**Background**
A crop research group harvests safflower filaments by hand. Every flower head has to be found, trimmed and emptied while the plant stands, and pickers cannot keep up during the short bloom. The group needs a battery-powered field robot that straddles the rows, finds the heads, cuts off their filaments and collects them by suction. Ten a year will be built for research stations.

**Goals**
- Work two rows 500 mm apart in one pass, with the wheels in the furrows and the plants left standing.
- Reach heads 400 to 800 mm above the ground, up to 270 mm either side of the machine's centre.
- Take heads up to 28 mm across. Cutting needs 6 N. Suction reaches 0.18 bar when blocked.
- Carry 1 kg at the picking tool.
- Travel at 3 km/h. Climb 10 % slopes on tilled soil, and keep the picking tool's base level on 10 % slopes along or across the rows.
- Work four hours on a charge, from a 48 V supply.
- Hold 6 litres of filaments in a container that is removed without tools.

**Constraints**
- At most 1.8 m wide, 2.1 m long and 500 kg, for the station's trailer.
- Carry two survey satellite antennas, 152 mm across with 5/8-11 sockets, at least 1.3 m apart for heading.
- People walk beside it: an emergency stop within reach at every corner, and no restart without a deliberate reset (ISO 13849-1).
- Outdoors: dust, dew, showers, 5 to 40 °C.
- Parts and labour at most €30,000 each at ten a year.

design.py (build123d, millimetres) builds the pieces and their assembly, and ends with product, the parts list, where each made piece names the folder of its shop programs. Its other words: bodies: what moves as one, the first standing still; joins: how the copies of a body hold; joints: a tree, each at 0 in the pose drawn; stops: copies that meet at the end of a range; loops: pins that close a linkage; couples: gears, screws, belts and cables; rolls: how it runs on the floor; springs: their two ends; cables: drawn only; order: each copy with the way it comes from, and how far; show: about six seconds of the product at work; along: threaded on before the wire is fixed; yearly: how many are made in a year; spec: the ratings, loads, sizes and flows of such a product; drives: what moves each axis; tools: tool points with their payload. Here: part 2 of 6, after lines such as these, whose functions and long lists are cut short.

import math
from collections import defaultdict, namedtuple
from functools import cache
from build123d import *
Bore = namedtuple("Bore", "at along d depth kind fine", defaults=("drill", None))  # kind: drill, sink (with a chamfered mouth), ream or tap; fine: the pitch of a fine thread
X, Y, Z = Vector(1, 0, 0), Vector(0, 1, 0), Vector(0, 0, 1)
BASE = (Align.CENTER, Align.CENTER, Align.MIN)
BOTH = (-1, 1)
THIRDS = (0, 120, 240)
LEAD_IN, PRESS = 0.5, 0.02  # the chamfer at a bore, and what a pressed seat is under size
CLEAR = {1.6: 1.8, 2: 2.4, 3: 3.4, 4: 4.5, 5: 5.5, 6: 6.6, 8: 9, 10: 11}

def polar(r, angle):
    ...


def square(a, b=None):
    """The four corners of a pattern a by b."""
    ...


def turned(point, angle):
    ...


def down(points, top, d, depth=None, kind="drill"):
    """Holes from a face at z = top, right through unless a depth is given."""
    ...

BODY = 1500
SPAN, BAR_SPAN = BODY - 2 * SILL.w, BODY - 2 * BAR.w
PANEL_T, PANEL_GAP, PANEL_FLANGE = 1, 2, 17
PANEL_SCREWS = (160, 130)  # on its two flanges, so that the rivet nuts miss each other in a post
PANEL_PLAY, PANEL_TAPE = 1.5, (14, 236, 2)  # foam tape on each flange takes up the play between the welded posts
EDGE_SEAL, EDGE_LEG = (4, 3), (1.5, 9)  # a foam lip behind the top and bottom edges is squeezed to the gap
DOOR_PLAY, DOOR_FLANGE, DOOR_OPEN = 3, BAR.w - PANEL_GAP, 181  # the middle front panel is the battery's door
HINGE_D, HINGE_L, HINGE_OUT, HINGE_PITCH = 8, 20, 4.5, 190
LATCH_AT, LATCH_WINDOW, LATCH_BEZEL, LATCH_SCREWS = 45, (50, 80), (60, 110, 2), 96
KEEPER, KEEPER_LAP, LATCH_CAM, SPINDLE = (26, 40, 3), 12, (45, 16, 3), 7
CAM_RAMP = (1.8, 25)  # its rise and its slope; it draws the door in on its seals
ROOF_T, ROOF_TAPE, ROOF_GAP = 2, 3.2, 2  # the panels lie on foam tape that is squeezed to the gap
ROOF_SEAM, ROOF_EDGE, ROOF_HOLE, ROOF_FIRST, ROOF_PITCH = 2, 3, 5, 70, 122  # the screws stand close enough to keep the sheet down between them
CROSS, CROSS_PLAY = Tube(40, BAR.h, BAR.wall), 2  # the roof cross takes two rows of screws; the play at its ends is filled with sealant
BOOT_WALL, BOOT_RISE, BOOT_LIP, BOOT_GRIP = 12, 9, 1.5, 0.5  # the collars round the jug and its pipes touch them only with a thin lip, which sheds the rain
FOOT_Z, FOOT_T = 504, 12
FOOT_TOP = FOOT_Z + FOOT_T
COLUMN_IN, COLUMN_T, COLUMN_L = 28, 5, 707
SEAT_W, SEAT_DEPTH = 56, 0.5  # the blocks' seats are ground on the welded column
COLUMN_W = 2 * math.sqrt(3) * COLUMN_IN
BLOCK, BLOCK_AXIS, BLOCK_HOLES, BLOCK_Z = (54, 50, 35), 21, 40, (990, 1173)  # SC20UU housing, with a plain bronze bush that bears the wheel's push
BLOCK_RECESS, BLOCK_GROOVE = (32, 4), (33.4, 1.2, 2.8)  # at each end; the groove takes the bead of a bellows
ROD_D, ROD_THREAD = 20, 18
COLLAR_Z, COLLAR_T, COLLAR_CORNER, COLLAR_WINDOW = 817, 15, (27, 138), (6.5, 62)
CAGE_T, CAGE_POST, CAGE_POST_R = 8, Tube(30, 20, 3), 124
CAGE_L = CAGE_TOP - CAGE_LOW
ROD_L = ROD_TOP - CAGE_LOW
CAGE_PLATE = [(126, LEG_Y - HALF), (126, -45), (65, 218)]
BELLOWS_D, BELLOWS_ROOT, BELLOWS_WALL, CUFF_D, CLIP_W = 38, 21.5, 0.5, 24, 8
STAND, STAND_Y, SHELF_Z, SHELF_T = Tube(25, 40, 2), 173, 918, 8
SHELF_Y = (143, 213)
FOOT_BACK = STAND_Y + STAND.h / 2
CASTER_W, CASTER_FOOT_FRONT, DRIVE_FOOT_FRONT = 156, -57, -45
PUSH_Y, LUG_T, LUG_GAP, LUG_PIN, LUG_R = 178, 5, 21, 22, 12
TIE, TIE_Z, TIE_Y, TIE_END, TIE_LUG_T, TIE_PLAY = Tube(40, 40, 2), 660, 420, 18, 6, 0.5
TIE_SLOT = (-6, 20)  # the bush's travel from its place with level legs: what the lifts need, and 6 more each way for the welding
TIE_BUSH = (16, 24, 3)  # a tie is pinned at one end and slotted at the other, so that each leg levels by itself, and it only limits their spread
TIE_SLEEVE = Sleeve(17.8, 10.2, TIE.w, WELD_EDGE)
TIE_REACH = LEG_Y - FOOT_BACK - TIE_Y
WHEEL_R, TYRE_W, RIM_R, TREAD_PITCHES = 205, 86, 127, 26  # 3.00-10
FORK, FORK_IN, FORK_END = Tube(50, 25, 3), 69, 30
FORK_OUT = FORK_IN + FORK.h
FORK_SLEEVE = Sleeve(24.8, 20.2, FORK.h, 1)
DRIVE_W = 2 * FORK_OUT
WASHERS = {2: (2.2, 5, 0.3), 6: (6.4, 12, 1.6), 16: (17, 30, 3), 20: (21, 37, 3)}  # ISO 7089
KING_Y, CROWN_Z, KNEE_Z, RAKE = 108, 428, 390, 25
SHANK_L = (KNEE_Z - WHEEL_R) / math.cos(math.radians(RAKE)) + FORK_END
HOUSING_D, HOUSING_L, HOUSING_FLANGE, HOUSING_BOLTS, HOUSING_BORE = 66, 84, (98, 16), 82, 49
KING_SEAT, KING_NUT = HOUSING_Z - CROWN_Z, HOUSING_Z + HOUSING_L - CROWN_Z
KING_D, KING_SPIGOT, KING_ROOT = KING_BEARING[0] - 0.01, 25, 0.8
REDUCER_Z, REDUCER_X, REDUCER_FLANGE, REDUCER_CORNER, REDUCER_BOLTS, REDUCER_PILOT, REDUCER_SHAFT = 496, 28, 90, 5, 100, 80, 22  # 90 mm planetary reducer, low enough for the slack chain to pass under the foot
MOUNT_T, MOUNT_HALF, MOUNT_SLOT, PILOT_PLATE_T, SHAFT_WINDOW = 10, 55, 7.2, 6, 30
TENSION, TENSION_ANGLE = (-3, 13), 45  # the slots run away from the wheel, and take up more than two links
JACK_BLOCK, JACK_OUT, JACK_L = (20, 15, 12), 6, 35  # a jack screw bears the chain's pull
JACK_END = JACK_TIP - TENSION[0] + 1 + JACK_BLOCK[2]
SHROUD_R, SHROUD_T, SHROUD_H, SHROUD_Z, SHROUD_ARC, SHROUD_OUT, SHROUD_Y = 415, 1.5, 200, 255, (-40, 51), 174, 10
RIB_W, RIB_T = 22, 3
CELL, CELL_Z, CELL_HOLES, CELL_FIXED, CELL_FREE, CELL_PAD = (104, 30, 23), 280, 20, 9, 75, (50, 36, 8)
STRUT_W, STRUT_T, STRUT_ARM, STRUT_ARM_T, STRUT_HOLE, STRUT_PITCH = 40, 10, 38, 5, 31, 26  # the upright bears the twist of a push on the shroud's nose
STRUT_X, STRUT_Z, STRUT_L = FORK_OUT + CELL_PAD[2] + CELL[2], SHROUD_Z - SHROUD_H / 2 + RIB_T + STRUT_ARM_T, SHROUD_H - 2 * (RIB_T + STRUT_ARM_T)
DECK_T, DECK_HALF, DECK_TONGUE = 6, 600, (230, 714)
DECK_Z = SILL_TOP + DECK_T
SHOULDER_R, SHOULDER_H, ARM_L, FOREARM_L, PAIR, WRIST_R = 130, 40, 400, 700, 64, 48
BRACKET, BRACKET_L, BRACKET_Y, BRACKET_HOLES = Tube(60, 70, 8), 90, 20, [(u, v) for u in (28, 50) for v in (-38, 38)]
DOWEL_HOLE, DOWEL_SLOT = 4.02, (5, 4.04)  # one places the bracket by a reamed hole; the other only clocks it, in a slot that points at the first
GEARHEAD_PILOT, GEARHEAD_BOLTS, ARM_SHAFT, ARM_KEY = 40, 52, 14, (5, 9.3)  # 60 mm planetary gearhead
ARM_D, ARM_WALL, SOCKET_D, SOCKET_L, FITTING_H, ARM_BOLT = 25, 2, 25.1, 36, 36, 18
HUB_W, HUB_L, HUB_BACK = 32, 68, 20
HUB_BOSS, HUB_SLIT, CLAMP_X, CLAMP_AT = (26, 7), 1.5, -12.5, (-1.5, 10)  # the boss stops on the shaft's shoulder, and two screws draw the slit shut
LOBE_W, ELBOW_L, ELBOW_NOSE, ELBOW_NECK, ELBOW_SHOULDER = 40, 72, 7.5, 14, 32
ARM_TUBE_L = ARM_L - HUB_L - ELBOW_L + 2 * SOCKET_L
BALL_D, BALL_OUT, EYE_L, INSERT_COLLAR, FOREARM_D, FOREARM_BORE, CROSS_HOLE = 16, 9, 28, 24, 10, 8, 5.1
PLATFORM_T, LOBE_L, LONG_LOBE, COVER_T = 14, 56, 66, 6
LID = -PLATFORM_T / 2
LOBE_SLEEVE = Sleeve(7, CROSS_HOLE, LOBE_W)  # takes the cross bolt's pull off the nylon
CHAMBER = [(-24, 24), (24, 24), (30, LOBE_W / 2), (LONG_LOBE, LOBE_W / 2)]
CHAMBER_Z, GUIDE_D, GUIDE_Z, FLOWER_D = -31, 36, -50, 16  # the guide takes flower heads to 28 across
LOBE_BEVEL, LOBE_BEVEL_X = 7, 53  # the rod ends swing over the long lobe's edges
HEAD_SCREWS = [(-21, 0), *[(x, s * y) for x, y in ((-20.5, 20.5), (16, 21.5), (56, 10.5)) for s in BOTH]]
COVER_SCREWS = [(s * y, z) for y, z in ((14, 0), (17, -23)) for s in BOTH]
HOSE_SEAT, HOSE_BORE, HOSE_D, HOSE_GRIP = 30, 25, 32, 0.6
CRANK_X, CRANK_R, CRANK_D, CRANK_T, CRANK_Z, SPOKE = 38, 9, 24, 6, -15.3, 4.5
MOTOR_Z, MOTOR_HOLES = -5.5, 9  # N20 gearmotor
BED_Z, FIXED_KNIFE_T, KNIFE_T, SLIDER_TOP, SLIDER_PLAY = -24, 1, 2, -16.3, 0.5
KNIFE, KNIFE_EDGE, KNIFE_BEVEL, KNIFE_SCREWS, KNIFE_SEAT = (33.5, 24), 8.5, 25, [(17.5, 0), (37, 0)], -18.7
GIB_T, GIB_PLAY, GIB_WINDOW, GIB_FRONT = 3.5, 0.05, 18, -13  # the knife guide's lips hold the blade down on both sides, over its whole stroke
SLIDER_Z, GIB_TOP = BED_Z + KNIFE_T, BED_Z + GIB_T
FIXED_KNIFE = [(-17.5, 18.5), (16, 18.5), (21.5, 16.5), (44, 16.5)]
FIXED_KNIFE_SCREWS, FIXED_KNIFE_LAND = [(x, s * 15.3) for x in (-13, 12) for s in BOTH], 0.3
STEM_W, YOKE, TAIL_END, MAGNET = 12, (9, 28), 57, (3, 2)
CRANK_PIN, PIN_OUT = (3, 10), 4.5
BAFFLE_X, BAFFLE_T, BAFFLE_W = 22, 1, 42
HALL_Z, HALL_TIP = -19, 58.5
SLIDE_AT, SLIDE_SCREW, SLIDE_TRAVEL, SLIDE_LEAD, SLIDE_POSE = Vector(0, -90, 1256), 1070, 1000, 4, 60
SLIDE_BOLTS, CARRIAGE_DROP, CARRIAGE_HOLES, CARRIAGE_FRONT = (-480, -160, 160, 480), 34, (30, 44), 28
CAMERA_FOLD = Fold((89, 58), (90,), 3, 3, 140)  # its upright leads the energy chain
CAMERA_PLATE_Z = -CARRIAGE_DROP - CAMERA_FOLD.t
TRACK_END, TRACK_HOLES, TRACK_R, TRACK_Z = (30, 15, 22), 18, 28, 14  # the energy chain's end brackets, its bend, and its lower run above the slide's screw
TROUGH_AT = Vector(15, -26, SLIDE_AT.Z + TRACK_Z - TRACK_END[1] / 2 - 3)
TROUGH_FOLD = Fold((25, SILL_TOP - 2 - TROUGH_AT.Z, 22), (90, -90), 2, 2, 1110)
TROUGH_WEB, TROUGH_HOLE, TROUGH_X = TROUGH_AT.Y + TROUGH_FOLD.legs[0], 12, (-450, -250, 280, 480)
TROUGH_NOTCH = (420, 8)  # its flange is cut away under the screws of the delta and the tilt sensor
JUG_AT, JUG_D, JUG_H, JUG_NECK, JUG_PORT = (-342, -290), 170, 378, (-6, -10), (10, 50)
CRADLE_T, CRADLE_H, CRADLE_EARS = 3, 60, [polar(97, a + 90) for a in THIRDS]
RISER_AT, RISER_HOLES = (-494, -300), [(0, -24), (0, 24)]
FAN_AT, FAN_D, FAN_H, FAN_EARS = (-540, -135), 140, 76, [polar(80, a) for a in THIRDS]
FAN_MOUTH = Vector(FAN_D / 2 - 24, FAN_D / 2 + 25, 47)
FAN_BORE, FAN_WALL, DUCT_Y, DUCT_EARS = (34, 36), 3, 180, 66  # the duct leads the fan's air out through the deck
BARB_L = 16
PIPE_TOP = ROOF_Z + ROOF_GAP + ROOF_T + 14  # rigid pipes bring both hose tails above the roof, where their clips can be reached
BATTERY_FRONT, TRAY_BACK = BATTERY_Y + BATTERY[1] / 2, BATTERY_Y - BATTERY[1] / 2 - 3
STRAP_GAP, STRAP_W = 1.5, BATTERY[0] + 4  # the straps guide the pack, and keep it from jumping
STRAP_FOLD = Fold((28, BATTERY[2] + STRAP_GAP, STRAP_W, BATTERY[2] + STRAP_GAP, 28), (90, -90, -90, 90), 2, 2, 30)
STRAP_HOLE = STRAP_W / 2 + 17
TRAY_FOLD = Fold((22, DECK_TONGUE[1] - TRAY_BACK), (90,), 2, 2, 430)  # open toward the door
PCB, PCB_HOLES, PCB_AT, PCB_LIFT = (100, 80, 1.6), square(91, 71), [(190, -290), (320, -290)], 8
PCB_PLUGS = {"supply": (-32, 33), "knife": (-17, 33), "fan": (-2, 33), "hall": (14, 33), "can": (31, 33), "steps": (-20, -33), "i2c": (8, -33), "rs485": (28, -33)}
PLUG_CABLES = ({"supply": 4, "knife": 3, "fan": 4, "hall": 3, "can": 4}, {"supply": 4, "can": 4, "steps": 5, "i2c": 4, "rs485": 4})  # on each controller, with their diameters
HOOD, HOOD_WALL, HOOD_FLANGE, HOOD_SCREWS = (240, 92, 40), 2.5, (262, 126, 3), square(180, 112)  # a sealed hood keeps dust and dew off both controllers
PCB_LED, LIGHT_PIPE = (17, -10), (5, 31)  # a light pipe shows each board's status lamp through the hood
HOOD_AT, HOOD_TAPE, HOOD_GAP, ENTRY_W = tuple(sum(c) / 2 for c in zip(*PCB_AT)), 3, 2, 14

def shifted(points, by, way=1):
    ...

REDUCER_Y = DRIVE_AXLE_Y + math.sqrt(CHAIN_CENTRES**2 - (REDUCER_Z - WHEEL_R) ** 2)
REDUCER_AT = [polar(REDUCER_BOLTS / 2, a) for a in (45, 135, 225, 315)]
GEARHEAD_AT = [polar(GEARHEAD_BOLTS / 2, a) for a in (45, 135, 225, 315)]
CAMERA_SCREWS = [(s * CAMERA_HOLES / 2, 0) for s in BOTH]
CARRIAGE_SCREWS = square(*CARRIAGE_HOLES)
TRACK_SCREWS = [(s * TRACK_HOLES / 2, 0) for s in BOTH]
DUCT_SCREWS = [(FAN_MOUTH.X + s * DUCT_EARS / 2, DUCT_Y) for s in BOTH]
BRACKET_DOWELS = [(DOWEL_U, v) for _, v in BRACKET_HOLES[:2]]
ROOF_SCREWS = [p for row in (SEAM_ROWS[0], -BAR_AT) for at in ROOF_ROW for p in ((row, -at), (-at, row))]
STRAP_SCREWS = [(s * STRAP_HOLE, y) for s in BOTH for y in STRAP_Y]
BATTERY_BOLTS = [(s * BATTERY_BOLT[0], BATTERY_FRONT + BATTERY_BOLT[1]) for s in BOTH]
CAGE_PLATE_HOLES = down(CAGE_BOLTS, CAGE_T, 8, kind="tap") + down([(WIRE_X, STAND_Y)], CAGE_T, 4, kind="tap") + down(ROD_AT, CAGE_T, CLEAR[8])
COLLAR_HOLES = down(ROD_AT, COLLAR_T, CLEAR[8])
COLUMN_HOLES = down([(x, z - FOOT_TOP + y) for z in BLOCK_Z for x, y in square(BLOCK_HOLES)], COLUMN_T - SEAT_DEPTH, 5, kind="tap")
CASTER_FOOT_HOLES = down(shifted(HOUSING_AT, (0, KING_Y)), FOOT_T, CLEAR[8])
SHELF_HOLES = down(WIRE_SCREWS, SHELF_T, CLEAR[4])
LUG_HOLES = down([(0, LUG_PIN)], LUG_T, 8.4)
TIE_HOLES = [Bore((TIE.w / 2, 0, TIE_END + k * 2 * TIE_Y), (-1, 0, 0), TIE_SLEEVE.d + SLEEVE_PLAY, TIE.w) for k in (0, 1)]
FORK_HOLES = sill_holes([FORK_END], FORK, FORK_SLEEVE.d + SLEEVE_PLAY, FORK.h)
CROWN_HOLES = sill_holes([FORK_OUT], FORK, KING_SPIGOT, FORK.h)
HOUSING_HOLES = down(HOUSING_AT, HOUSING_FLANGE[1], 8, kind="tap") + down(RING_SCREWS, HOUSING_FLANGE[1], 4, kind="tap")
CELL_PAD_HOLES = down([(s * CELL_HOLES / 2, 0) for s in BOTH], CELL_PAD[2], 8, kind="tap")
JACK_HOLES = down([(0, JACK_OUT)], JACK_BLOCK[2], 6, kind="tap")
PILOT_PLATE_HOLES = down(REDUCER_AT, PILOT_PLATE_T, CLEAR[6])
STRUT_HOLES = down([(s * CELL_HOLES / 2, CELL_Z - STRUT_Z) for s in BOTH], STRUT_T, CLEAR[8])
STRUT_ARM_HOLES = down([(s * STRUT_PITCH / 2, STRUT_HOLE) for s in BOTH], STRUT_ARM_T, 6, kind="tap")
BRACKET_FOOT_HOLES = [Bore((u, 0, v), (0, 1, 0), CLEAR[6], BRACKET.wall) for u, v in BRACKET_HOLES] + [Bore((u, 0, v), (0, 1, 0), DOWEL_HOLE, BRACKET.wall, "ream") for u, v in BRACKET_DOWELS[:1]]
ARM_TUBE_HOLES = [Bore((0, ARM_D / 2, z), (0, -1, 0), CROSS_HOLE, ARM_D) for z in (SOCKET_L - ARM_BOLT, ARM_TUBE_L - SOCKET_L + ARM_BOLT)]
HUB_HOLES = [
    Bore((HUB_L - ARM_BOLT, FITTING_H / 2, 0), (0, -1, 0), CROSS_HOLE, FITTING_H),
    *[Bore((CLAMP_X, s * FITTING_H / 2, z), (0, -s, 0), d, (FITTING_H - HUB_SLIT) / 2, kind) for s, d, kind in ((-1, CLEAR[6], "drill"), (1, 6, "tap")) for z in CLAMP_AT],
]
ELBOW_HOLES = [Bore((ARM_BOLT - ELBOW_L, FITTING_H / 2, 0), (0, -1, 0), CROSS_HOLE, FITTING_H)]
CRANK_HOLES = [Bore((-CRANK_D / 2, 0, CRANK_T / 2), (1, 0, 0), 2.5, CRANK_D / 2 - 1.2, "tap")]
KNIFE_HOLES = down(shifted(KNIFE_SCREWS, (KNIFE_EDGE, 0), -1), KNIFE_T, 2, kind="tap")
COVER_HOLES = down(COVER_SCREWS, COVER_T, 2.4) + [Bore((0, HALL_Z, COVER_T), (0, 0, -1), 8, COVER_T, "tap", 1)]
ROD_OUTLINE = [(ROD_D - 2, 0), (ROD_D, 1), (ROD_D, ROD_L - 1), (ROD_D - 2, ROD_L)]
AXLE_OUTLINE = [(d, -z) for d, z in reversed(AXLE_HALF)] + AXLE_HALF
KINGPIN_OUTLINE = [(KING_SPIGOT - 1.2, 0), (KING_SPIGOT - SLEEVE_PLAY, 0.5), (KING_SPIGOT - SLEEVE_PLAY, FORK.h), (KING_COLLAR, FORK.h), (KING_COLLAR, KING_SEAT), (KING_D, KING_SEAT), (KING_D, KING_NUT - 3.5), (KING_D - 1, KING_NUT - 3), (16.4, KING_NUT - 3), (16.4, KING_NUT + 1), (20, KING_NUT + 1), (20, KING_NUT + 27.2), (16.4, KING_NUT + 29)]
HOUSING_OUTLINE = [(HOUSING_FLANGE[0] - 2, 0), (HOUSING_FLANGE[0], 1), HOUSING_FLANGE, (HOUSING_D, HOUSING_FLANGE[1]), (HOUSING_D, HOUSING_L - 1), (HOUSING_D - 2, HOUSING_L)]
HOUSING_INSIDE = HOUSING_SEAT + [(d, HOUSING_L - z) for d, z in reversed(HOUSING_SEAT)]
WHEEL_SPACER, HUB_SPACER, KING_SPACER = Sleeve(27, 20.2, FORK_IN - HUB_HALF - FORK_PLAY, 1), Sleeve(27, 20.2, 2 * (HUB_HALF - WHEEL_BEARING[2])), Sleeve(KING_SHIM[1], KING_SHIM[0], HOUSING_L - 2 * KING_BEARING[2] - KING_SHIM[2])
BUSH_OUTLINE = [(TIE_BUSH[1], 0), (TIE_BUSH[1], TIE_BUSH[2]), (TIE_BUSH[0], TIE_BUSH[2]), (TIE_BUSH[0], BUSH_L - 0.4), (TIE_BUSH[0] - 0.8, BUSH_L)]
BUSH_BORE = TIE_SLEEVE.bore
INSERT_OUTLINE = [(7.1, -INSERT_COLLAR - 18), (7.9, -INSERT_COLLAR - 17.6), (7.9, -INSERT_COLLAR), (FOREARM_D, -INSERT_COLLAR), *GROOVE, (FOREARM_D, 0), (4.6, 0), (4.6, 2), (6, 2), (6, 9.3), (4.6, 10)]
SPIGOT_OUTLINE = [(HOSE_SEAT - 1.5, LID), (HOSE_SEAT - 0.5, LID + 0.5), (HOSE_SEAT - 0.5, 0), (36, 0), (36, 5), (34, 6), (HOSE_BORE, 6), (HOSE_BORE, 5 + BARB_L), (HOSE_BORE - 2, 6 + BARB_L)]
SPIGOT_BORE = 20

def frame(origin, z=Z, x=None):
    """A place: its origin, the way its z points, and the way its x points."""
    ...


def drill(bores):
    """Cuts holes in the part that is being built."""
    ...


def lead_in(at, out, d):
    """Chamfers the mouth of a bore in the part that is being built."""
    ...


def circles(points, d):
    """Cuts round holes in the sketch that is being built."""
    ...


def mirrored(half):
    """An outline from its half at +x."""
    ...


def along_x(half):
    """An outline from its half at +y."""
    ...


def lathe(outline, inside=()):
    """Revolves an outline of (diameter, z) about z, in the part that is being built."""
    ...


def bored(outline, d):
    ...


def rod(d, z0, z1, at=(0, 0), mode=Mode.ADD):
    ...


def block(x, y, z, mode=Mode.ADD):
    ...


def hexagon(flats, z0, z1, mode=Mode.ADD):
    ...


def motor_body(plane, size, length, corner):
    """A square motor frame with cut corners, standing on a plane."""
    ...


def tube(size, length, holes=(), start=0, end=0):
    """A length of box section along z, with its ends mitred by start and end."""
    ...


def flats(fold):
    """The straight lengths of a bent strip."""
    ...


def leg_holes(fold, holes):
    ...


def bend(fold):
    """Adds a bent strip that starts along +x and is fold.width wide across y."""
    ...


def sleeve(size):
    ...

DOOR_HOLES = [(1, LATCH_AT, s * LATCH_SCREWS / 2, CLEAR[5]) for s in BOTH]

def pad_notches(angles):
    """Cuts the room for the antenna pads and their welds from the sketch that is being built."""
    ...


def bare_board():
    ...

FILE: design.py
@cache
def make_picking_controller():
    return bare_board()


@cache
def make_levelling_controller():
    return bare_board()


HOOD_CABLES = [(at[0] - HOOD_AT[0] + PCB_PLUGS[name][0], PCB_PLUGS[name][1], d) for at, plugs in zip(PCB_AT, PLUG_CABLES) for name, d in plugs.items()]
HOOD_LAMPS = shifted(shifted(PCB_AT, PCB_LED), HOOD_AT, -1)
ENTRIES = {name: tuple(c for c in HOOD_CABLES if c[1] * s > 0) for name, s in (("Front cable entry", 1), ("Rear cable entry", -1))}


def entry_slot(cables, grow=0):
    """The opening over a row of plugs, which lets them through."""
    xs = [x for x, _, _ in cables]
    with BuildSketch() as slot:
        with Locations(((min(xs) + max(xs)) / 2, cables[0][1])):
            SlotCenterToCenter(max(xs) - min(xs) + 4, ENTRY_W + 2 * grow)
    return slot.sketch


def hood_flange():
    with BuildSketch() as flange:
        RectangleRounded(*HOOD_FLANGE[:2], 8)
        RectangleRounded(*HOOD[:2], 4, mode=Mode.SUBTRACT)
        circles(HOOD_SCREWS, CLEAR[4])
    return flange.sketch


@cache
def make_controller_hood():
    length, width, high = HOOD
    with BuildPart() as part:
        with BuildSketch():
            RectangleRounded(length + 2 * HOOD_WALL, width + 2 * HOOD_WALL, 4 + HOOD_WALL)
        extrude(amount=high + HOOD_WALL)
        fillet(part.edges().group_by(Axis.Z)[-1], 2)
        with BuildSketch():
            RectangleRounded(length, width, 4)
        extrude(amount=high, mode=Mode.SUBTRACT)
        extrude(hood_flange(), HOOD_FLANGE[2])
        for cables in ENTRIES.values():
            extrude(entry_slot(cables), high + HOOD_WALL, mode=Mode.SUBTRACT)
        drill(down(HOOD_LAMPS, high + HOOD_WALL, LIGHT_PIPE[0] + 0.3, HOOD_WALL))
    return part.part


TRAY_HOLES = [(1, y - TRAY_BACK, x, CLEAR[6]) for x, y in STRAP_SCREWS + BATTERY_BOLTS]
STRAP_FOOT = STRAP_HOLE - STRAP_W / 2
STRAP_HOLES = [(0, STRAP_FOLD.legs[0] - STRAP_FOOT, 0, CLEAR[6]), (4, STRAP_FOOT, 0, CLEAR[6])]


@cache
def make_battery_tray():
    with BuildPart() as part:
        bend(TRAY_FOLD)
        drill(leg_holes(TRAY_FOLD, TRAY_HOLES))
    return part.part


@cache
def make_battery_strap():
    with BuildPart() as part:
        bend(STRAP_FOLD)
        drill(leg_holes(STRAP_FOLD, STRAP_HOLES))
    return part.part


def track_holes(fold, along, y):
    """Tapped in the upright of a bent strip, for an end of the energy chain."""
    return [b._replace(kind="tap") for b in leg_holes(fold, [(1, along, y + x, 3) for x, _ in TRACK_SCREWS])]


CAMERA_PLATE_HOLES = [(0, CARRIAGE_FRONT + y, x, CLEAR[d]) for d, points in ((3, CAMERA_SCREWS), (4, CARRIAGE_SCREWS)) for x, y in points]
CAMERA_PLATE_TAPS = track_holes(CAMERA_FOLD, TRACK_Z - CAMERA_PLATE_Z, 0)
TRACK_TOP = SLIDE_AT.Z + TRACK_Z + 2 * TRACK_R
TROUGH_HOLES = [(2, TROUGH_HOLE, TROUGH_AT.X - x, CLEAR[4]) for x in TROUGH_X]
TROUGH_TAPS = track_holes(TROUGH_FOLD, TRACK_TOP - TROUGH_AT.Z, TROUGH_AT.X)


@cache
def make_camera_plate():
    """The camera is screwed to it first; its own screws lie beside the camera."""
    with BuildPart() as part:
        bend(CAMERA_FOLD)
        drill(leg_holes(CAMERA_FOLD, CAMERA_PLATE_HOLES) + CAMERA_PLATE_TAPS)
    return part.part


@cache
def make_trough():
    """Hangs under the deck, and carries the energy chain over the camera's whole travel."""
    with BuildPart() as part:
        bend(TROUGH_FOLD)
        block((0, sum(TROUGH_FOLD.legs)), (-TROUGH_NOTCH[0] / 2, TROUGH_NOTCH[0] / 2), (TROUGH_FOLD.legs[1] - TROUGH_NOTCH[1], sum(TROUGH_FOLD.legs)), Mode.SUBTRACT)
        drill(leg_holes(TROUGH_FOLD, TROUGH_HOLES) + TROUGH_TAPS)
    return part.part


# ---- Legs
@cache
def make_cage_plate():
    with BuildPart() as part:
        with BuildSketch() as outline:
            Polygon(*mirrored(CAGE_PLATE), align=None)
            fillet(outline.vertices(), 5)
        extrude(amount=CAGE_T)
        drill(CAGE_PLATE_HOLES)
    return part.part


def cut_triangle(corner):
    """A triangle with its three corners cut off."""
    return [turned((s * corner[0], corner[1]), a) for a in THIRDS for s in (1, -1)]


@cache
def make_collar():
    with BuildPart() as part:
        with BuildSketch() as outline:
            Polygon(*cut_triangle(COLLAR_CORNER), align=None)
            Polygon(*cut_triangle(COLLAR_WINDOW), align=None, mode=Mode.SUBTRACT)
            fillet(outline.vertices(), 3)
        extrude(amount=COLLAR_T)
        drill(COLLAR_HOLES)
    return part.part


@cache
def make_cage_post():
    return tube(CAGE_POST, CAGE_L)


@cache
def make_clevis_lug():
    with BuildPart() as part:
        with BuildSketch():
            Rectangle(2 * LUG_R, LUG_PIN, align=(Align.CENTER, Align.MIN))
            with Locations((0, LUG_PIN)):
                Circle(LUG_R)
        extrude(amount=LUG_T)
        drill(LUG_HOLES)
    return part.part


@cache
def make_guide_rod():
    with BuildPart() as part:
        lathe(ROD_OUTLINE)
        for end in (frame((0, 0, 0)), frame((0, 0, ROD_L), -Z)):
            with Locations(end):
                rod(8, 0, ROD_THREAD, mode=Mode.SUBTRACT)
                rod(6.8, 0, ROD_THREAD + 5, mode=Mode.SUBTRACT)
    return part.part


@cache
def make_column_plate():
    with BuildPart() as part:
        Box(COLUMN_W, COLUMN_L, COLUMN_T, align=(Align.CENTER, Align.MIN, Align.MIN))
        with Locations(*[(0, z - FOOT_TOP, COLUMN_T - SEAT_DEPTH) for z in BLOCK_Z]):
            Box(COLUMN_W, SEAT_W, SEAT_DEPTH, align=BASE, mode=Mode.SUBTRACT)
        drill(COLUMN_HOLES)
    return part.part


def leg_plate(width, ys, t, cut=(), holes=()):
    with BuildPart() as part:
        with BuildSketch():
            with Locations((0, sum(ys) / 2)):
                RectangleRounded(width, ys[1] - ys[0], 3)
            for points, d in cut:
                circles(points, d)
        extrude(amount=t)
        drill(holes)
    return part.part


@cache
def make_caster_foot():
    return leg_plate(CASTER_W, (CASTER_FOOT_FRONT, FOOT_BACK), FOOT_T, [([(0, KING_Y)], HOUSING_D + 0.4)], CASTER_FOOT_HOLES)


@cache
def make_drive_foot():
    return leg_plate(DRIVE_W, (DRIVE_FOOT_FRONT, FOOT_BACK), FOOT_T)

@cache
def make_caster_shelf():
    return leg_plate(CASTER_W, SHELF_Y, SHELF_T, holes=SHELF_HOLES)


@cache
def make_drive_shelf():
    return leg_plate(DRIVE_W, SHELF_Y, SHELF_T, holes=SHELF_HOLES)


@cache
def make_stand_post():
    return tube(STAND, SHELF_Z - FOOT_TOP)


def tie_lug(back, slot=(0, 0)):
    """A lug with the tie's bolt at its origin, and x toward the other leg."""
    near, far = slot
    with BuildPart() as part:
        with BuildSketch():
            with Locations((-back, 0)):
                Rectangle(back + far, TIE.h, align=(Align.MIN, Align.CENTER))
            with Locations((far, 0)):
                Circle(TIE.h / 2)
            if far:
                SlotCenterPoint(((near + far) / 2, 0), (far, 0), TIE_BUSH[0] + 0.3, mode=Mode.SUBTRACT)
            else:
                Circle(TIE_BUSH[0] / 2 + 0.15, mode=Mode.SUBTRACT)
        extrude(amount=TIE_LUG_T)
    return part.part


@cache
def make_pivot_lug():
    return tie_lug(TIE_REACH)


@cache
def make_slotted_lug():
    return tie_lug(TIE_REACH + 30, TIE_SLOT)


@cache
def make_tie():
    return tube(TIE, 2 * (TIE_Y + TIE_END), TIE_HOLES)


@cache
def make_tie_sleeve():
    return sleeve(TIE_SLEEVE)


@cache
def make_fork_sleeve():
    return sleeve(FORK_SLEEVE)


@cache
def make_tie_bush():
    with BuildPart() as part:
        lathe(BUSH_OUTLINE, bored(BUSH_OUTLINE, BUSH_BORE))
    return part.part


@cache
def make_fork_leg():
    return tube(FORK, FOOT_Z - WHEEL_R + FORK_END, FORK_HOLES)


@cache
def make_motor_plate():
    """Carries the wheel reducer at its origin, in slots that tension the chain; its tail stands on the foot, and its nose takes the jack block."""
    edge, sole = FOOT_BACK - REDUCER_Y, FOOT_TOP - REDUCER_Z
    nose = [turned((-JACK_END, s * (JACK_BLOCK[0] / 2 + 4)), TENSION_ANGLE) for s in (1, -1)]
    with BuildPart() as part:
        with BuildSketch() as outline:
            Polygon((edge, -35), *nose, (-35, -MOUNT_HALF), (MOUNT_HALF, -MOUNT_HALF), (MOUNT_HALF, MOUNT_HALF), (edge, MOUNT_HALF), (edge - 90, sole + 8), (edge - 90, sole), (edge, sole), align=None)
            fillet(outline.vertices().group_by(Axis.X)[-1], 6)
            for points, width in (([(0, 0)], SHAFT_WINDOW), (REDUCER_AT, MOUNT_SLOT)):
                with Locations(*shifted(points, polar(sum(TENSION) / 2, TENSION_ANGLE))):
                    SlotCenterToCenter(TENSION[1] - TENSION[0], width, rotation=TENSION_ANGLE, mode=Mode.SUBTRACT)
        extrude(amount=MOUNT_T)
    return part.part


@cache
def make_pilot_plate():
    """Takes the reducer's pilot, and slides with it on the motor plate."""
    with BuildPart() as part:
        motor_body(Plane.XY, REDUCER_FLANGE, PILOT_PLATE_T, REDUCER_CORNER)
        rod(REDUCER_PILOT + 0.4, 0, PILOT_PLATE_T, mode=Mode.SUBTRACT)
        drill(PILOT_PLATE_HOLES)
    return part.part


@cache
def make_jack_block():
    with BuildPart() as part:
        Box(*JACK_BLOCK, align=(Align.CENTER, Align.MIN, Align.MIN))
        drill(JACK_HOLES)
    return part.part


@cache
def make_crown():
    return tube(FORK, 2 * FORK_OUT, CROWN_HOLES)


@cache
def make_fork_knee():
    return tube(FORK, CROWN_Z - KNEE_Z, start=-RAKE / 2)


@cache
def make_fork_shank():
    return tube(FORK, SHANK_L, FORK_HOLES, end=RAKE / 2)


@cache
def make_kingpin():
    with BuildPart() as part:
        lathe(KINGPIN_OUTLINE)
        fillet(part.edges().filter_by_position(Axis.Z, KING_SEAT - 0.1, KING_SEAT + 0.1).filter_by(GeomType.CIRCLE).sort_by(SortBy.RADIUS)[0], KING_ROOT)
    return part.part


@cache
def make_kingpin_housing():
    with BuildPart() as part:
        lathe(HOUSING_OUTLINE, HOUSING_INSIDE)
        drill(HOUSING_HOLES)
    return part.part


@cache
def make_kingpin_spacer():
    return sleeve(KING_SPACER)


@cache
def make_axle():
    with BuildPart() as part:
        lathe(AXLE_OUTLINE)
    return part.part


@cache
def make_wheel_spacer():
    return sleeve(WHEEL_SPACER)


@cache
def make_hub_spacer():
    return sleeve(HUB_SPACER)


@cache
def make_shroud():
    """A crop divider, rolled from its rear edge."""
    with BuildPart() as part:
        with BuildSketch(Plane.YZ) as section:
            Rectangle(SHROUD_H, SHROUD_T, align=(Align.CENTER, Align.MIN))
        revolve(section.sketch, Axis(Z * SHROUD_R, -Y), SHROUD_ARC[1] - SHROUD_ARC[0])
    return part.part


RIB_HOLES = [(STRUT_X + STRUT_HOLE + SHROUD_R - SHROUD_OUT, CELL_FREE - SHROUD_Y + s * STRUT_PITCH / 2) for s in BOTH]


@cache
def make_shroud_rib():
    """About the centre of the shroud's curve; it tapers out at both ends."""
    outer = SHROUD_R - SHROUD_T
    a, b = SHROUD_ARC[0] + 4, SHROUD_ARC[1] - 1
    with BuildPart() as part:
        with BuildSketch():
            with BuildLine():
                ThreePointArc(polar(outer, a), (outer, 0), polar(outer, b))
                Polyline(polar(outer, b), polar(outer - 6, b), polar(outer - RIB_W, b - 3))
                ThreePointArc(polar(outer - RIB_W, b - 3), (outer - RIB_W, 0), polar(outer - RIB_W, a + 3))
                Polyline(polar(outer - RIB_W, a + 3), polar(outer - 6, a), polar(outer, a))
            make_face()
            circles(RIB_HOLES, CLEAR[6])
        extrude(amount=RIB_T)
    return part.part


@cache
def make_shroud_strut():
    with BuildPart() as part:
        Box(STRUT_W, STRUT_L, STRUT_T, align=(Align.CENTER, Align.MIN, Align.MIN))
        drill(STRUT_HOLES)
    return part.part


@cache
def make_strut_arm():
    with BuildPart() as part:
        with BuildSketch() as outline:
            Rectangle(STRUT_W, STRUT_ARM, align=(Align.CENTER, Align.MIN))
            fillet(outline.vertices().group_by(Axis.Y)[-1], 5)
        extrude(amount=STRUT_ARM_T)
        drill(STRUT_ARM_HOLES)
    return part.part


@cache
def make_cell_pad():
    with BuildPart() as part:
        with BuildSketch():
            RectangleRounded(*CELL_PAD[:2], 3)
        extrude(amount=CELL_PAD[2])
        drill(CELL_PAD_HOLES)
    return part.part


# ---- Delta arm
@cache
def make_servo_bracket():
    """Cut from angle: the foot lies along x, and the gearhead bears on the inside of the upright."""
    with BuildPart() as part:
        with BuildSketch():
            Rectangle(BRACKET.w, BRACKET.wall, align=Align.MIN)
            Rectangle(BRACKET.wall, BRACKET.h, align=Align.MIN)
        extrude(amount=BRACKET_L / 2, both=True)
        with BuildSketch(Plane.YZ):
            with Locations((SHOULDER_H, 0)):
                Circle(GEARHEAD_PILOT / 2)
                with Locations(*GEARHEAD_AT):
                    Circle(CLEAR[5] / 2)
        extrude(amount=BRACKET.wall, mode=Mode.SUBTRACT)
        lead_in((BRACKET.wall, SHOULDER_H, 0), X, GEARHEAD_PILOT)
        drill(BRACKET_FOOT_HOLES)
        with BuildSketch(Plane.XZ):
            with Locations(BRACKET_DOWELS[1]):
                SlotOverall(*DOWEL_SLOT, rotation=90)
        extrude(amount=-BRACKET.wall, mode=Mode.SUBTRACT)
    return part.part


def hub_outline():
    with BuildSketch() as outline:
        with Locations(((HUB_L - HUB_BACK) / 2, 0)):
            RectangleRounded(HUB_L + HUB_BACK, FITTING_H, 2)
    return outline.sketch


HUB_FACE = HUB_W / 2 + HUB_BOSS[1]


@cache
def make_arm_hub():
    with BuildPart() as part:
        extrude(hub_outline(), HUB_W / 2, both=True)
        rod(HUB_BOSS[0], HUB_W / 2, HUB_FACE)
        rod(ARM_SHAFT, -HUB_W / 2, HUB_FACE, mode=Mode.SUBTRACT)
        block((0, ARM_KEY[1]), (-ARM_KEY[0] / 2, ARM_KEY[0] / 2), (-HUB_W / 2, HUB_FACE), Mode.SUBTRACT)  # DIN 6885 keyway
        with Locations(frame(X * HUB_L, -X)):
            rod(SOCKET_D, 0, SOCKET_L, mode=Mode.SUBTRACT)
        lead_in(X * HUB_L, X, SOCKET_D)
        lead_in(Z * HUB_FACE, Z, ARM_SHAFT)
        block((-HUB_BACK, 0), (-HUB_SLIT / 2, HUB_SLIT / 2), (-HUB_W / 2, HUB_FACE), Mode.SUBTRACT)
        drill(HUB_HOLES)
    return part.part


def elbow_outline():
    with BuildSketch() as outline:
        Polygon(*along_x([(-ELBOW_L, FITTING_H / 2), (-ELBOW_SHOULDER, FITTING_H / 2), (-ELBOW_NECK, ELBOW_NOSE), (0, ELBOW_NOSE)]), align=None)
        fillet(outline.vertices().group_by(Axis.X)[2], 12)
        fillet(outline.vertices().filter_by_position(Axis.X, -ELBOW_L, -ELBOW_SHOULDER), 2)
        Circle(ELBOW_NOSE)
    return outline.sketch


@cache
def make_elbow_block():
    with BuildPart() as part:
        extrude(elbow_outline(), LOBE_W / 2, both=True)
        Cylinder(CROSS_HOLE / 2, LOBE_W, mode=Mode.SUBTRACT)
        with Locations(frame(X * -ELBOW_L, X)):
            rod(SOCKET_D, 0, SOCKET_L, mode=Mode.SUBTRACT)
        lead_in(X * -ELBOW_L, -X, SOCKET_D)
        drill(ELBOW_HOLES)
    return part.part


@cache
def make_arm_tube():
    with BuildPart() as part:
        rod(ARM_D, 0, ARM_TUBE_L)
        rod(ARM_D - 2 * ARM_WALL, 0, ARM_TUBE_L, mode=Mode.SUBTRACT)
        drill(ARM_TUBE_HOLES)
    return part.part


@cache
def make_forearm_insert():
    with BuildPart() as part:
        lathe(INSERT_OUTLINE)
    return part.part


# ---- Cutter head
def pilots(points, top, depth):
    """Pilot holes for 2.2 mm tapping screws."""
    return down(points, top, 1.7, depth)


def cover_pilots(points):
    return [Bore((LONG_LOBE, y, z), (-1, 0, 0), 1.7, 7) for y, z in points]


@cache
def make_platform():
    with BuildPart() as part:
        with BuildSketch():
            for angle in THIRDS[1:]:
                with Locations(polar(LOBE_L / 2, angle)):
                    RectangleRounded(LOBE_L, LOBE_W, 2, rotation=angle)
            Polygon(*along_x(CHAMBER), align=None)
        extrude(amount=PLATFORM_T / 2, both=True)
        with BuildSketch(Plane.YZ.offset(LOBE_BEVEL_X)):
            with Locations(*[(s * LOBE_W / 2, -LID) for s in BOTH]):
                RegularPolygon(LOBE_BEVEL, 4)
        extrude(amount=LONG_LOBE, mode=Mode.SUBTRACT)
        rod(HOSE_SEAT, 0, -LID, mode=Mode.SUBTRACT)
        rod(HOSE_SEAT - 6, LID, 0, mode=Mode.SUBTRACT)
        lead_in(Z * -LID, Z, HOSE_SEAT)
        with Locations((CRANK_X, 0, MOTOR_Z)):
            Box(10.6, 12.6, PLATFORM_T, align=BASE, mode=Mode.SUBTRACT)
        drill(down([(CRANK_X, 0)], MOTOR_Z, 4.4, 2) + down([(CRANK_X, s * MOTOR_HOLES / 2) for s in BOTH], MOTOR_Z, CLEAR[1.6], 2))
        drill([Bore((*turned((WRIST_R, LOBE_W / 2), a), 0), (*turned((0, -1), a), 0), LOBE_SLEEVE.d + 0.3, LOBE_W) for a in THIRDS])
        drill(down(HEAD_SCREWS, -LID, 2.4, PLATFORM_T) + cover_pilots(COVER_SCREWS[:2]))
    return part.part


@cache
def make_lobe_sleeve():
    return sleeve(LOBE_SLEEVE)


@cache
def make_shear_chamber():
    """The flower room round the guide, the crank room, and the Hall sensor's room."""
    floor, (bed_end, bed_half) = BED_Z - FIXED_KNIFE_T, FIXED_KNIFE[-1]
    rooms = [(BAFFLE_X, FIXED_KNIFE[0][1]), (bed_end + SLIDER_PLAY, bed_half), (CRANK_X + CRANK_R + YOKE[0] / 2 + 1, YOKE[1] / 2), (LONG_LOBE, 5)]
    with BuildPart() as part:
        with BuildSketch(Plane.XY.offset(CHAMBER_Z)):
            Polygon(*along_x(CHAMBER), align=None)
        extrude(amount=LID - CHAMBER_Z)
        rod(GUIDE_D, GUIDE_Z, CHAMBER_Z)
        for end, half in rooms:
            block((FIXED_KNIFE[0][0] - SLIDER_PLAY, end), (-half - SLIDER_PLAY, half + SLIDER_PLAY), (floor, LID), Mode.SUBTRACT)
        block((BAFFLE_X - 0.3, BAFFLE_X + BAFFLE_T + 0.3), (-BAFFLE_W / 2 - 0.3, BAFFLE_W / 2 + 0.3), (GIB_TOP - 0.3, LID), Mode.SUBTRACT)
        with Locations((0, 0, GUIDE_Z)):
            Cone(GUIDE_D / 2 - 1.5, FLOWER_D / 2 + 1, floor - GUIDE_Z, align=BASE, mode=Mode.SUBTRACT)
        drill(pilots(HEAD_SCREWS, LID, 6) + pilots(FIXED_KNIFE_SCREWS, floor, floor - CHAMBER_Z) + cover_pilots(COVER_SCREWS[2:]))
    return part.part


@cache
def make_end_cover():
    with BuildPart() as part:
        block((-LOBE_W / 2, LOBE_W / 2), (CHAMBER_Z, -LID), (0, COVER_T))
        chamfer(part.edges().filter_by(Axis.Z).group_by(Axis.Y)[-1], LOBE_BEVEL)
        drill(COVER_HOLES)
    return part.part


@cache
def make_slider():
    """Drawn back, with the knife open: a stem for the knife, a yoke for the crank pin and a tail for the magnet."""
    yoke = CRANK_X + CRANK_R
    with BuildPart() as part:
        with BuildSketch(Plane.XY.offset(SLIDER_Z)):
            Polygon(*along_x([(KNIFE_EDGE + 5, STEM_W / 2), (yoke, STEM_W / 2), (yoke, 4), (TAIL_END, 4)]), align=None)
            with Locations((yoke, 0)):
                Rectangle(*YOKE)
                SlotCenterToCenter(2 * CRANK_R + 0.6, CRANK_PIN[0] + 0.6, rotation=90, mode=Mode.SUBTRACT)
            circles(KNIFE_SCREWS, CLEAR[2])
        extrude(amount=SLIDER_TOP - SLIDER_Z)
        for s in BOTH:  # the yoke's wings pass over the knife guide
            block((yoke - YOKE[0], yoke + YOKE[0]), sorted((s * STEM_W / 2, s * YOKE[1])), (SLIDER_Z, GIB_TOP + SLIDER_PLAY), Mode.SUBTRACT)
        for at in KNIFE_SCREWS:
            rod(WASHERS[2][1] + 0.6, KNIFE_SEAT, SLIDER_TOP, at, Mode.SUBTRACT)
        with Locations(frame((TAIL_END, 0, HALL_Z), -X)):
            rod(MAGNET[0] + 0.3, 0, MAGNET[1], mode=Mode.SUBTRACT)
    return part.part


def bed_outline():
    """Of the fixed knife, and of the knife guide that lies on it."""
    with BuildSketch() as outline:
        Polygon(*along_x(FIXED_KNIFE), align=None)
        fillet([v for k in (0, -1) for v in outline.vertices().group_by(Axis.X)[k]], 0.8)
    return outline.sketch


def gib_opening(width, corner):
    """Open toward the crank."""
    length = FIXED_KNIFE[-1][0] + 8 - GIB_FRONT
    with BuildSketch() as opening:
        with Locations((GIB_FRONT + length / 2, 0)):
            RectangleRounded(length, width, corner)
    return opening.sketch


GIB_WAY, GIB_SIGHT = (KNIFE[1] + 2 * GIB_PLAY, 3.2), (GIB_WINDOW, 5.5)
GIB_HOLES = down(FIXED_KNIFE_SCREWS, GIB_T, 2.4)


@cache
def make_knife_guide():
    """A way for the blade, under two lips that stop the suction from lifting it off the fixed knife."""
    with BuildPart() as part:
        extrude(bed_outline(), GIB_T, dir=Z)
        extrude(gib_opening(*GIB_WAY), KNIFE_T + GIB_PLAY, mode=Mode.SUBTRACT)
        extrude(gib_opening(*GIB_SIGHT), GIB_T, mode=Mode.SUBTRACT)
        drill(GIB_HOLES)
    return part.part


@cache
def make_moving_knife():
    """Its edge is at x = 0, and both its sides run in the knife guide."""
    with BuildPart() as part:
        Box(*KNIFE, KNIFE_T, align=(Align.MIN, Align.CENTER, Align.MIN))
        split(bisect_by=Plane.XY.rotated((0, -KNIFE_BEVEL, 0)), keep=Keep.BOTTOM)
        drill(KNIFE_HOLES)
    return part.part


FIXED_KNIFE_SINK = FLOWER_D + 2 * (FIXED_KNIFE_T - FIXED_KNIFE_LAND)


@cache
def make_fixed_knife():
    """The moving knife slides on it; its bore is bevelled from below."""
    with BuildPart() as part:
        with BuildSketch():
            add(bed_outline())
            Circle(FLOWER_D / 2, mode=Mode.SUBTRACT)
            circles(FIXED_KNIFE_SCREWS, 2.4)
        extrude(amount=FIXED_KNIFE_T)
        Cone(FIXED_KNIFE_SINK / 2, FLOWER_D / 2, FIXED_KNIFE_T - FIXED_KNIFE_LAND, align=BASE, mode=Mode.SUBTRACT)
    return part.part


@cache
def make_baffle():
    with BuildPart() as part:
        with BuildSketch():
            Rectangle(BAFFLE_W, LID - GIB_TOP - 0.3, align=(Align.CENTER, Align.MIN))
            Rectangle(STEM_W + 2 * SLIDER_PLAY, SLIDER_TOP - GIB_TOP + SLIDER_PLAY, align=(Align.CENTER, Align.MIN), mode=Mode.SUBTRACT)
        extrude(amount=BAFFLE_T)
    return part.part


def crank_windows():
    with BuildSketch() as windows:
        Circle(CRANK_D / 2 - 2.5)
        Circle(4, mode=Mode.SUBTRACT)
        for angle in (0, 90):
            Rectangle(CRANK_D, SPOKE, rotation=angle, mode=Mode.SUBTRACT)
        fillet(windows.vertices(), 1.1)
    return windows.sketch


@cache
def make_crank_disc():
    with BuildPart() as part:
        rod(CRANK_D, 0, CRANK_T)
        extrude(crank_windows(), CRANK_T, mode=Mode.SUBTRACT)
        drill(down([(0, 0)], CRANK_T, 3) + down([(CRANK_R, 0)], CRANK_T, CRANK_PIN[0] - PRESS) + CRANK_HOLES)
        lead_in(Z * CRANK_T, Z, 3)
    return part.part


@cache
def make_hose_spigot():
    with BuildPart() as part:
        lathe(SPIGOT_OUTLINE, bored(SPIGOT_OUTLINE, SPIGOT_BORE))
    return part.part


# ---- Suction
def barb(z):
    """The outline of a hose tail that stands on z."""
    return [(HOSE_BORE, z), (HOSE_BORE, z + BARB_L - 2), (HOSE_BORE - 2, z + BARB_L)]


def pipe_head(z):
    """Outside and inside of a pipe's upper end, with a hose tail on a shoulder at z."""
    return [(HOSE_D, z), *barb(z)], [(HOSE_BORE + 0.2, z - 8), (SPIGOT_BORE, z - 2), (SPIGOT_BORE, z + BARB_L)]


@cache
def make_riser():
    """Takes the suction through the deck and the roof, with a hose tail at each end."""
    outside, inside = pipe_head(PIPE_TOP - DECK_Z)
    foot = [*[(d, -z) for d, z in reversed(barb(DECK_T + 2))], (HOSE_D + 1, -DECK_T - 2), (HOSE_D + 1, 0), (60, 0), (60, 3), (HOSE_D + 6, 3), (HOSE_D, 9)]
    with BuildPart() as part:
        lathe(foot + outside, [(SPIGOT_BORE, foot[0][1]), (SPIGOT_BORE, 0), (HOSE_BORE + 0.2, 12), *inside])
        drill(down(RISER_HOLES, 3, CLEAR[4]))
    return part.part


@cache
def make_fan_pipe():
    """Bonded over the fan's inlet, it leads up through the roof."""
    outside, inside = pipe_head(PIPE_TOP - DECK_Z - FAN_H)
    with BuildPart() as part:
        lathe([(HOSE_D, 0), *outside], [(HOSE_BORE + 0.2, 0), *inside])
        lead_in((0, 0, 0), -Z, HOSE_BORE + 0.2)
    return part.part


@cache
def make_jug_cradle():
    with BuildPart() as part:
        with BuildSketch():
            with Locations(*CRADLE_EARS):
                Circle(13)
            circles(CRADLE_EARS, CLEAR[4])
        extrude(amount=CRADLE_T)
        lathe([(JUG_D + 8, 0), (JUG_D + 8, CRADLE_H)], [(JUG_D - 40, 0), (JUG_D - 40, CRADLE_T), (JUG_D + 2, CRADLE_T), (JUG_D + 2, CRADLE_H - 2), (JUG_D + 4, CRADLE_H)])
    return part.part


def fan_way(grow, y0, y1, mode=Mode.ADD, floor=None):
    """A length of the fan's outlet passage, so much wider all round."""
    half_w, half_h = FAN_BORE[0] / 2 + grow, FAN_BORE[1] / 2 + grow
    block((FAN_MOUTH.X - half_w, FAN_MOUTH.X + half_w), (y0, y1), (FAN_MOUTH.Z - half_h if floor is None else floor, FAN_MOUTH.Z + half_h), mode)


@cache
def make_exhaust_duct():
    """About the fan's axis: it slips over the outlet, and turns the air down through the deck."""
    wall, half = 2 * FAN_WALL, FAN_BORE[0] / 2
    with BuildPart() as part:
        with BuildSketch():
            with Locations((FAN_MOUTH.X, DUCT_Y)):
                SlotCenterToCenter(DUCT_EARS, 16)
            circles(DUCT_SCREWS, CLEAR[4])
        extrude(amount=3)
        fan_way(wall, FAN_MOUTH.Y - 8, FAN_MOUTH.Y + FAN_WALL)
        fan_way(FAN_WALL, FAN_MOUTH.Y, DUCT_Y)
        fan_way(FAN_WALL, DUCT_Y - half - FAN_WALL, DUCT_Y + half + FAN_WALL, floor=0)
        fan_way(FAN_WALL + 0.3, FAN_MOUTH.Y - 8, FAN_MOUTH.Y + 0.3, Mode.SUBTRACT)
        fan_way(0, FAN_MOUTH.Y, DUCT_Y, Mode.SUBTRACT)
        fan_way(0, DUCT_Y - half, DUCT_Y + half, Mode.SUBTRACT, floor=0)
    return part.part


# ---- Standard parts
CAP_HEAD = {1.6: (3, 1.5), 2: (3.8, 1.5), 3: (5.5, 2.5), 4: (7, 3), 5: (8.5, 4), 6: (10, 5), 8: (13, 6), 10: (16, 8)}
BUTTON_HEAD = {3: (5.7, 1.65, 2), 4: (7.6, 2.2, 2.5), 5: (9.5, 2.75, 3), 6: (10.5, 3.3, 4)}
HEXAGON_HEAD = {6: (10, 4), 8: (13, 5.3)}
LOCK_NUT = {5: (8, 4.7, 6.2), 8: (13, 6.8, 9.2), 10: (16, 8.4, 11.4), 16: (24, 14.8, 19.6), 20: (30, 18, 24)}


def shank(d, length):
    tip = min(0.12 * d, 0.6)
    return [(d - 2 * tip, -length), (d, tip - length), (d, 0)]


@cache
def make_cap_screw(d, length):
    head, key = CAP_HEAD[d]
    with BuildPart() as part:
        lathe([*shank(d, length), (head, 0), (head, 0.9 * d), (0.9 * head, d)])
        hexagon(key, 0.45 * d, d, Mode.SUBTRACT)
    return part.part


@cache
def make_button_screw(d, length):
    head, high, key = BUTTON_HEAD[d]
    with BuildPart() as part:
        lathe([*shank(d, length), (head, 0), (head, 0.15 * high), (0.9 * head, 0.4 * high), (0.42 * head + key / 3, high)])
        hexagon(key, 0.4 * high, high, Mode.SUBTRACT)
    return part.part


@cache
def make_hexagon_bolt(d, length):
    with BuildPart() as part:
        lathe(shank(d, length))
        hexagon(HEXAGON_HEAD[d][0], 0, HEXAGON_HEAD[d][1])
    return part.part


@cache
def make_tapping_screw(d, length):
    with BuildPart() as part:
        lathe([(0.4, -length), (d, 0.8 * d - length), (d, 0), (4.2, 0), (4.2, 1.06), (2.8, 1.83)])
        with Locations((0, 0, 1)):
            for angle in (0, 90):
                Box(2, 0.5, 1, rotation=(0, 0, angle), align=BASE, mode=Mode.SUBTRACT)
    return part.part


@cache
def make_set_screw(d, length):
    with BuildPart() as part:
        lathe(shank(d, length))
        hexagon(d / 2, -0.6 * d, 0, Mode.SUBTRACT)
    return part.part


@cache
def make_lock_nut(d):
    across, high, whole = LOCK_NUT[d]
    with BuildPart() as part:
        lathe([(across, 0), (1.2 * across, 0.08 * across), (1.2 * across, high - 0.08 * across), (across, high)])
        hexagon(across, 0, high, Mode.INTERSECT)
        lathe([(0.94 * across, high), (0.8 * across, whole)])
        rod(d, 0, whole, mode=Mode.SUBTRACT)
    return part.part


@cache
def make_thin_nut(d, across, high):
    with BuildPart() as part:
        hexagon(across, 0, high)
        rod(d, 0, high, mode=Mode.SUBTRACT)
    return part.part


@cache
def make_rivet_nut(nut):
    """As set, with its bulge behind the wall and its thin head sunk flush."""
    outline = [(nut.hole, -nut.length), (nut.hole, -nut.wall - 1.4), (1.4 * nut.hole, -nut.wall - 1.4), (1.4 * nut.hole, -nut.wall), (nut.hole, -nut.wall), (nut.hole, -LEAD_IN), (nut.hole + 2 * LEAD_IN, 0)]
    with BuildPart() as part:
        lathe(outline, [(nut.d, -nut.length), (nut.d, nut.thread - nut.length), (nut.hole - 1.2, nut.thread - nut.length), (nut.hole - 1.2, 0)])
    return part.part

@cache
def make_pad(size):
    with BuildPart() as part:
        Box(*size, align=BASE)
    return part.part


@cache
def make_ring(bore, d, high):
    """A washer, a bearing's ring, a dowel or a magnet."""
    with BuildPart() as part:
        rod(d, 0, high)
        if bore:
            rod(bore, 0, high, mode=Mode.SUBTRACT)
    return part.part


def make_inner_ring(size):
    return make_ring(size[0], size[3], size[2])


@cache
def make_tapered_inner_ring(size):
    """Its bore's corners clear the kingpin's root radius."""
    bore, _, high, d = size
    with BuildPart() as part:
        lathe([(d, 0), (d, high)], [(bore + 2, 0), (bore, 1), (bore, high - 1), (bore + 2, high)])
    return part.part


def make_outer_ring(size):
    return make_ring(size[3] + 0.6, size[1], size[2])


@cache
def make_standoff(d, high, across):
    with BuildPart() as part:
        hexagon(across, 0, high)
        rod(d, -6, 0)
        rod(d, high - min(2.4 * d, high - 2), high, mode=Mode.SUBTRACT)
    return part.part


@cache
def make_hose_clip(bore):
    with BuildPart() as part:
        rod(bore + 1.6, 0, CLIP_W)
        with Locations(frame((0, -bore / 2 - 3.8, CLIP_W / 2), X)):
            rod(7, -7, 9)
        rod(bore, 0, CLIP_W, mode=Mode.SUBTRACT)
    return part.part


@cache
def make_grommet(hole, bore, pitch=0, wall=ROOF_T):
    """It seals on what passes it; with a pitch, on two cables."""
    with BuildPart() as part:
        lathe([(hole - 1, -3), (hole + 4, 0), (hole + 1.8, 0), (hole + 1.8, wall), (hole + 7, wall), (hole + 5, wall + 2)])
        for x in {-pitch / 2, pitch / 2}:
            rod(bore, -3, wall + 2, (x, 0), Mode.SUBTRACT)
    return part.part


@cache
def make_boot(d):
    """Its rim sits in the roof panel, and its lip rises to what passes through."""
    hole, tip, top = d + 2 * BOOT_WALL, d - 2 * BOOT_GRIP, ROOF_T + BOOT_RISE
    rim = [(hole - 1, -3), (hole + 6, 0), (hole + 0.8, 0), (hole + 0.8, ROOF_T), (hole + 8, ROOF_T), (hole + 6, ROOF_T + 2), (hole - 4, ROOF_T + 2)]
    with BuildPart() as part:
        lathe([*rim, (tip + BOOT_LIP, top)], [(hole - 7, -3), (hole - 7, ROOF_T + 1), (tip, top - BOOT_LIP), (tip, top)])
    return part.part


@cache
def make_roof_seal():
    """It lies on all the top bars, unbroken under the seams and behind the antenna pads."""
    side, opening = BODY - 2 * ROOF_EDGE - 2, (BAR_SPAN - CROSS.w) / 2 + 2
    with BuildPart() as part:
        with BuildSketch():
            Rectangle(side, side)
            with Locations(*square((BAR_SPAN + CROSS.w) / 2)):
                Rectangle(opening, opening, mode=Mode.SUBTRACT)
            pad_notches(range(0, 360, 90))
            circles([turned(p, angle) for angle in range(0, 360, 90) for p in ROOF_SCREWS], 4)
        extrude(amount=ROOF_TAPE)
    return part.part


def seal_length(fold):
    return math.floor(flats(fold)[1])


@cache
def make_edge_seal(fold):
    """About the inner edge of a panel, which lies at +x and -y; its leg is stuck to the sheet."""
    (deep, high), (leg_t, leg) = EDGE_SEAL, EDGE_LEG
    with BuildPart() as part:
        with BuildSketch():
            Polygon((-deep, high), (-deep, 0), (-leg_t, 0), (-leg_t, -leg), (0, -leg), (0, 0), (PANEL_T, 0), (PANEL_T, high), align=None)
        extrude(amount=seal_length(fold) / 2, both=True)
    return part.part


@cache
def make_light_pipe():
    d, length = LIGHT_PIPE
    with BuildPart() as part:
        lathe([(d, -length), (d, 0), (d + 3, 0), (d + 3, 1), (d, 2)])
    return part.part


@cache
def make_hood_seal():
    with BuildPart() as part:
        extrude(hood_flange(), HOOD_TAPE)
    return part.part


@cache
def make_cable_entry(cables):
    """A split rubber strip that goes round the cables, and into a slot of the hood."""
    with BuildPart() as part:
        for grow, z, high in ((1, -2, 2), (0.3, 0, HOOD_WALL), (2.5, HOOD_WALL, 2)):
            extrude(Pos(0, 0, z) * entry_slot(cables, grow), high)
        for x, y, d in cables:
            rod(d, -2, HOOD_WALL + 2, (x, y), Mode.SUBTRACT)
    return part.part


@cache
def make_panel_tape():
    with BuildPart() as part:
        with BuildSketch():
            Rectangle(*PANEL_TAPE[:2])
            circles([(0, s * apart / 2) for apart in PANEL_SCREWS for s in BOTH], CLEAR[4])
        extrude(amount=PANEL_TAPE[2])
    return part.part


@cache
def make_hinge_pin():
    """The lower half of a weld-on hinge; its tail lies on the post, at -y."""
    with BuildPart() as part:
        lathe([(HINGE_D - 3, -HINGE_L), (HINGE_D, 2 - HINGE_L), (HINGE_D, 0), (4, 0), (4, HINGE_L - 6)])
        block((-10, 0), (-HINGE_OUT, 0), (2 - HINGE_L, 0))
    return part.part


@cache
def make_hinge_socket():
    with BuildPart() as part:
        lathe([(HINGE_D, 0.05), (HINGE_D, HINGE_L - 2), (HINGE_D - 3, HINGE_L)])
        block((2, 12), (-HINGE_OUT - PANEL_GAP, 0), (0.05, HINGE_L - 2))
        rod(4.06, 0, HINGE_L - 5.95, mode=Mode.SUBTRACT)
    return part.part


CAM_Z = -DOOR_FLANGE - KEEPER[2]


@cache
def make_latch_cup():
    """About the middle of its bezel, on the door's outer face."""
    with BuildPart() as part:
        with BuildSketch():
            RectangleRounded(*LATCH_BEZEL[:2], 6)
            circles([(0, y) for _, _, y, _ in DOOR_HOLES], CLEAR[5])
        extrude(amount=LATCH_BEZEL[2])
        Box(LATCH_WINDOW[0] - 0.4, LATCH_WINDOW[1] - 0.4, DOOR_FLANGE, align=(Align.CENTER, Align.CENTER, Align.MAX))
        with BuildSketch(Plane.XY.offset(-15)):
            RectangleRounded(LATCH_WINDOW[0] - 6, LATCH_WINDOW[1] - 6, 5)
        extrude(amount=20, mode=Mode.SUBTRACT)
        rod(10.06, -DOOR_FLANGE, 0, mode=Mode.SUBTRACT)
    return part.part


@cache
def make_latch_handle():
    end = CAM_Z - LATCH_CAM[2] + 0.2
    with BuildPart() as part:
        block((-3, 3), (-18, 18), (-14.9, -1))
        rod(14, -14.9, -10)
        rod(10, CAM_Z, -14)
        block((-SPINDLE / 2, SPINDLE / 2), (-SPINDLE / 2, SPINDLE / 2), (end, CAM_Z))
        rod(4, end, end + 7, mode=Mode.SUBTRACT)
    return part.part


@cache
def make_latch_cam():
    (reach, width, t), (rise, slope) = LATCH_CAM, CAM_RAMP
    with BuildPart() as part:
        with BuildSketch():
            with Locations(((reach - width / 2) / 2, 0)):
                SlotOverall(reach + width / 2, width)
        extrude(amount=t)
        face = part.faces().sort_by(Axis.Z)[-1]
        chamfer(face.edges(), rise / math.tan(math.radians(slope)), rise, reference=face)
        rod(width - 1, 0, t)
        Box(SPINDLE + 0.1, SPINDLE + 0.1, t, align=BASE, mode=Mode.SUBTRACT)
        rod(12, -1, 0)
        rod(CLEAR[4], -1, 0, mode=Mode.SUBTRACT)
    return part.part


# ---- Bought units
@cache
def make_guide_block():
    w, length, high = BLOCK
    with BuildPart() as part:
        with BuildSketch(Plane.XZ):
            Polygon(*mirrored([(w / 2, 0), (w / 2, high), (15, high), (8, 41)]), align=None)
            circles([(0, BLOCK_AXIS)], ROD_D + 0.06)
        extrude(amount=length / 2, both=True)
        with Locations(*[frame((0, s * length / 2, BLOCK_AXIS), -s * Y) for s in BOTH]):
            rod(BLOCK_RECESS[0], 0, BLOCK_RECESS[1], mode=Mode.SUBTRACT)
            rod(*BLOCK_GROOVE, mode=Mode.SUBTRACT)
        drill(down(square(BLOCK_HOLES), high, 5.2))
    return part.part
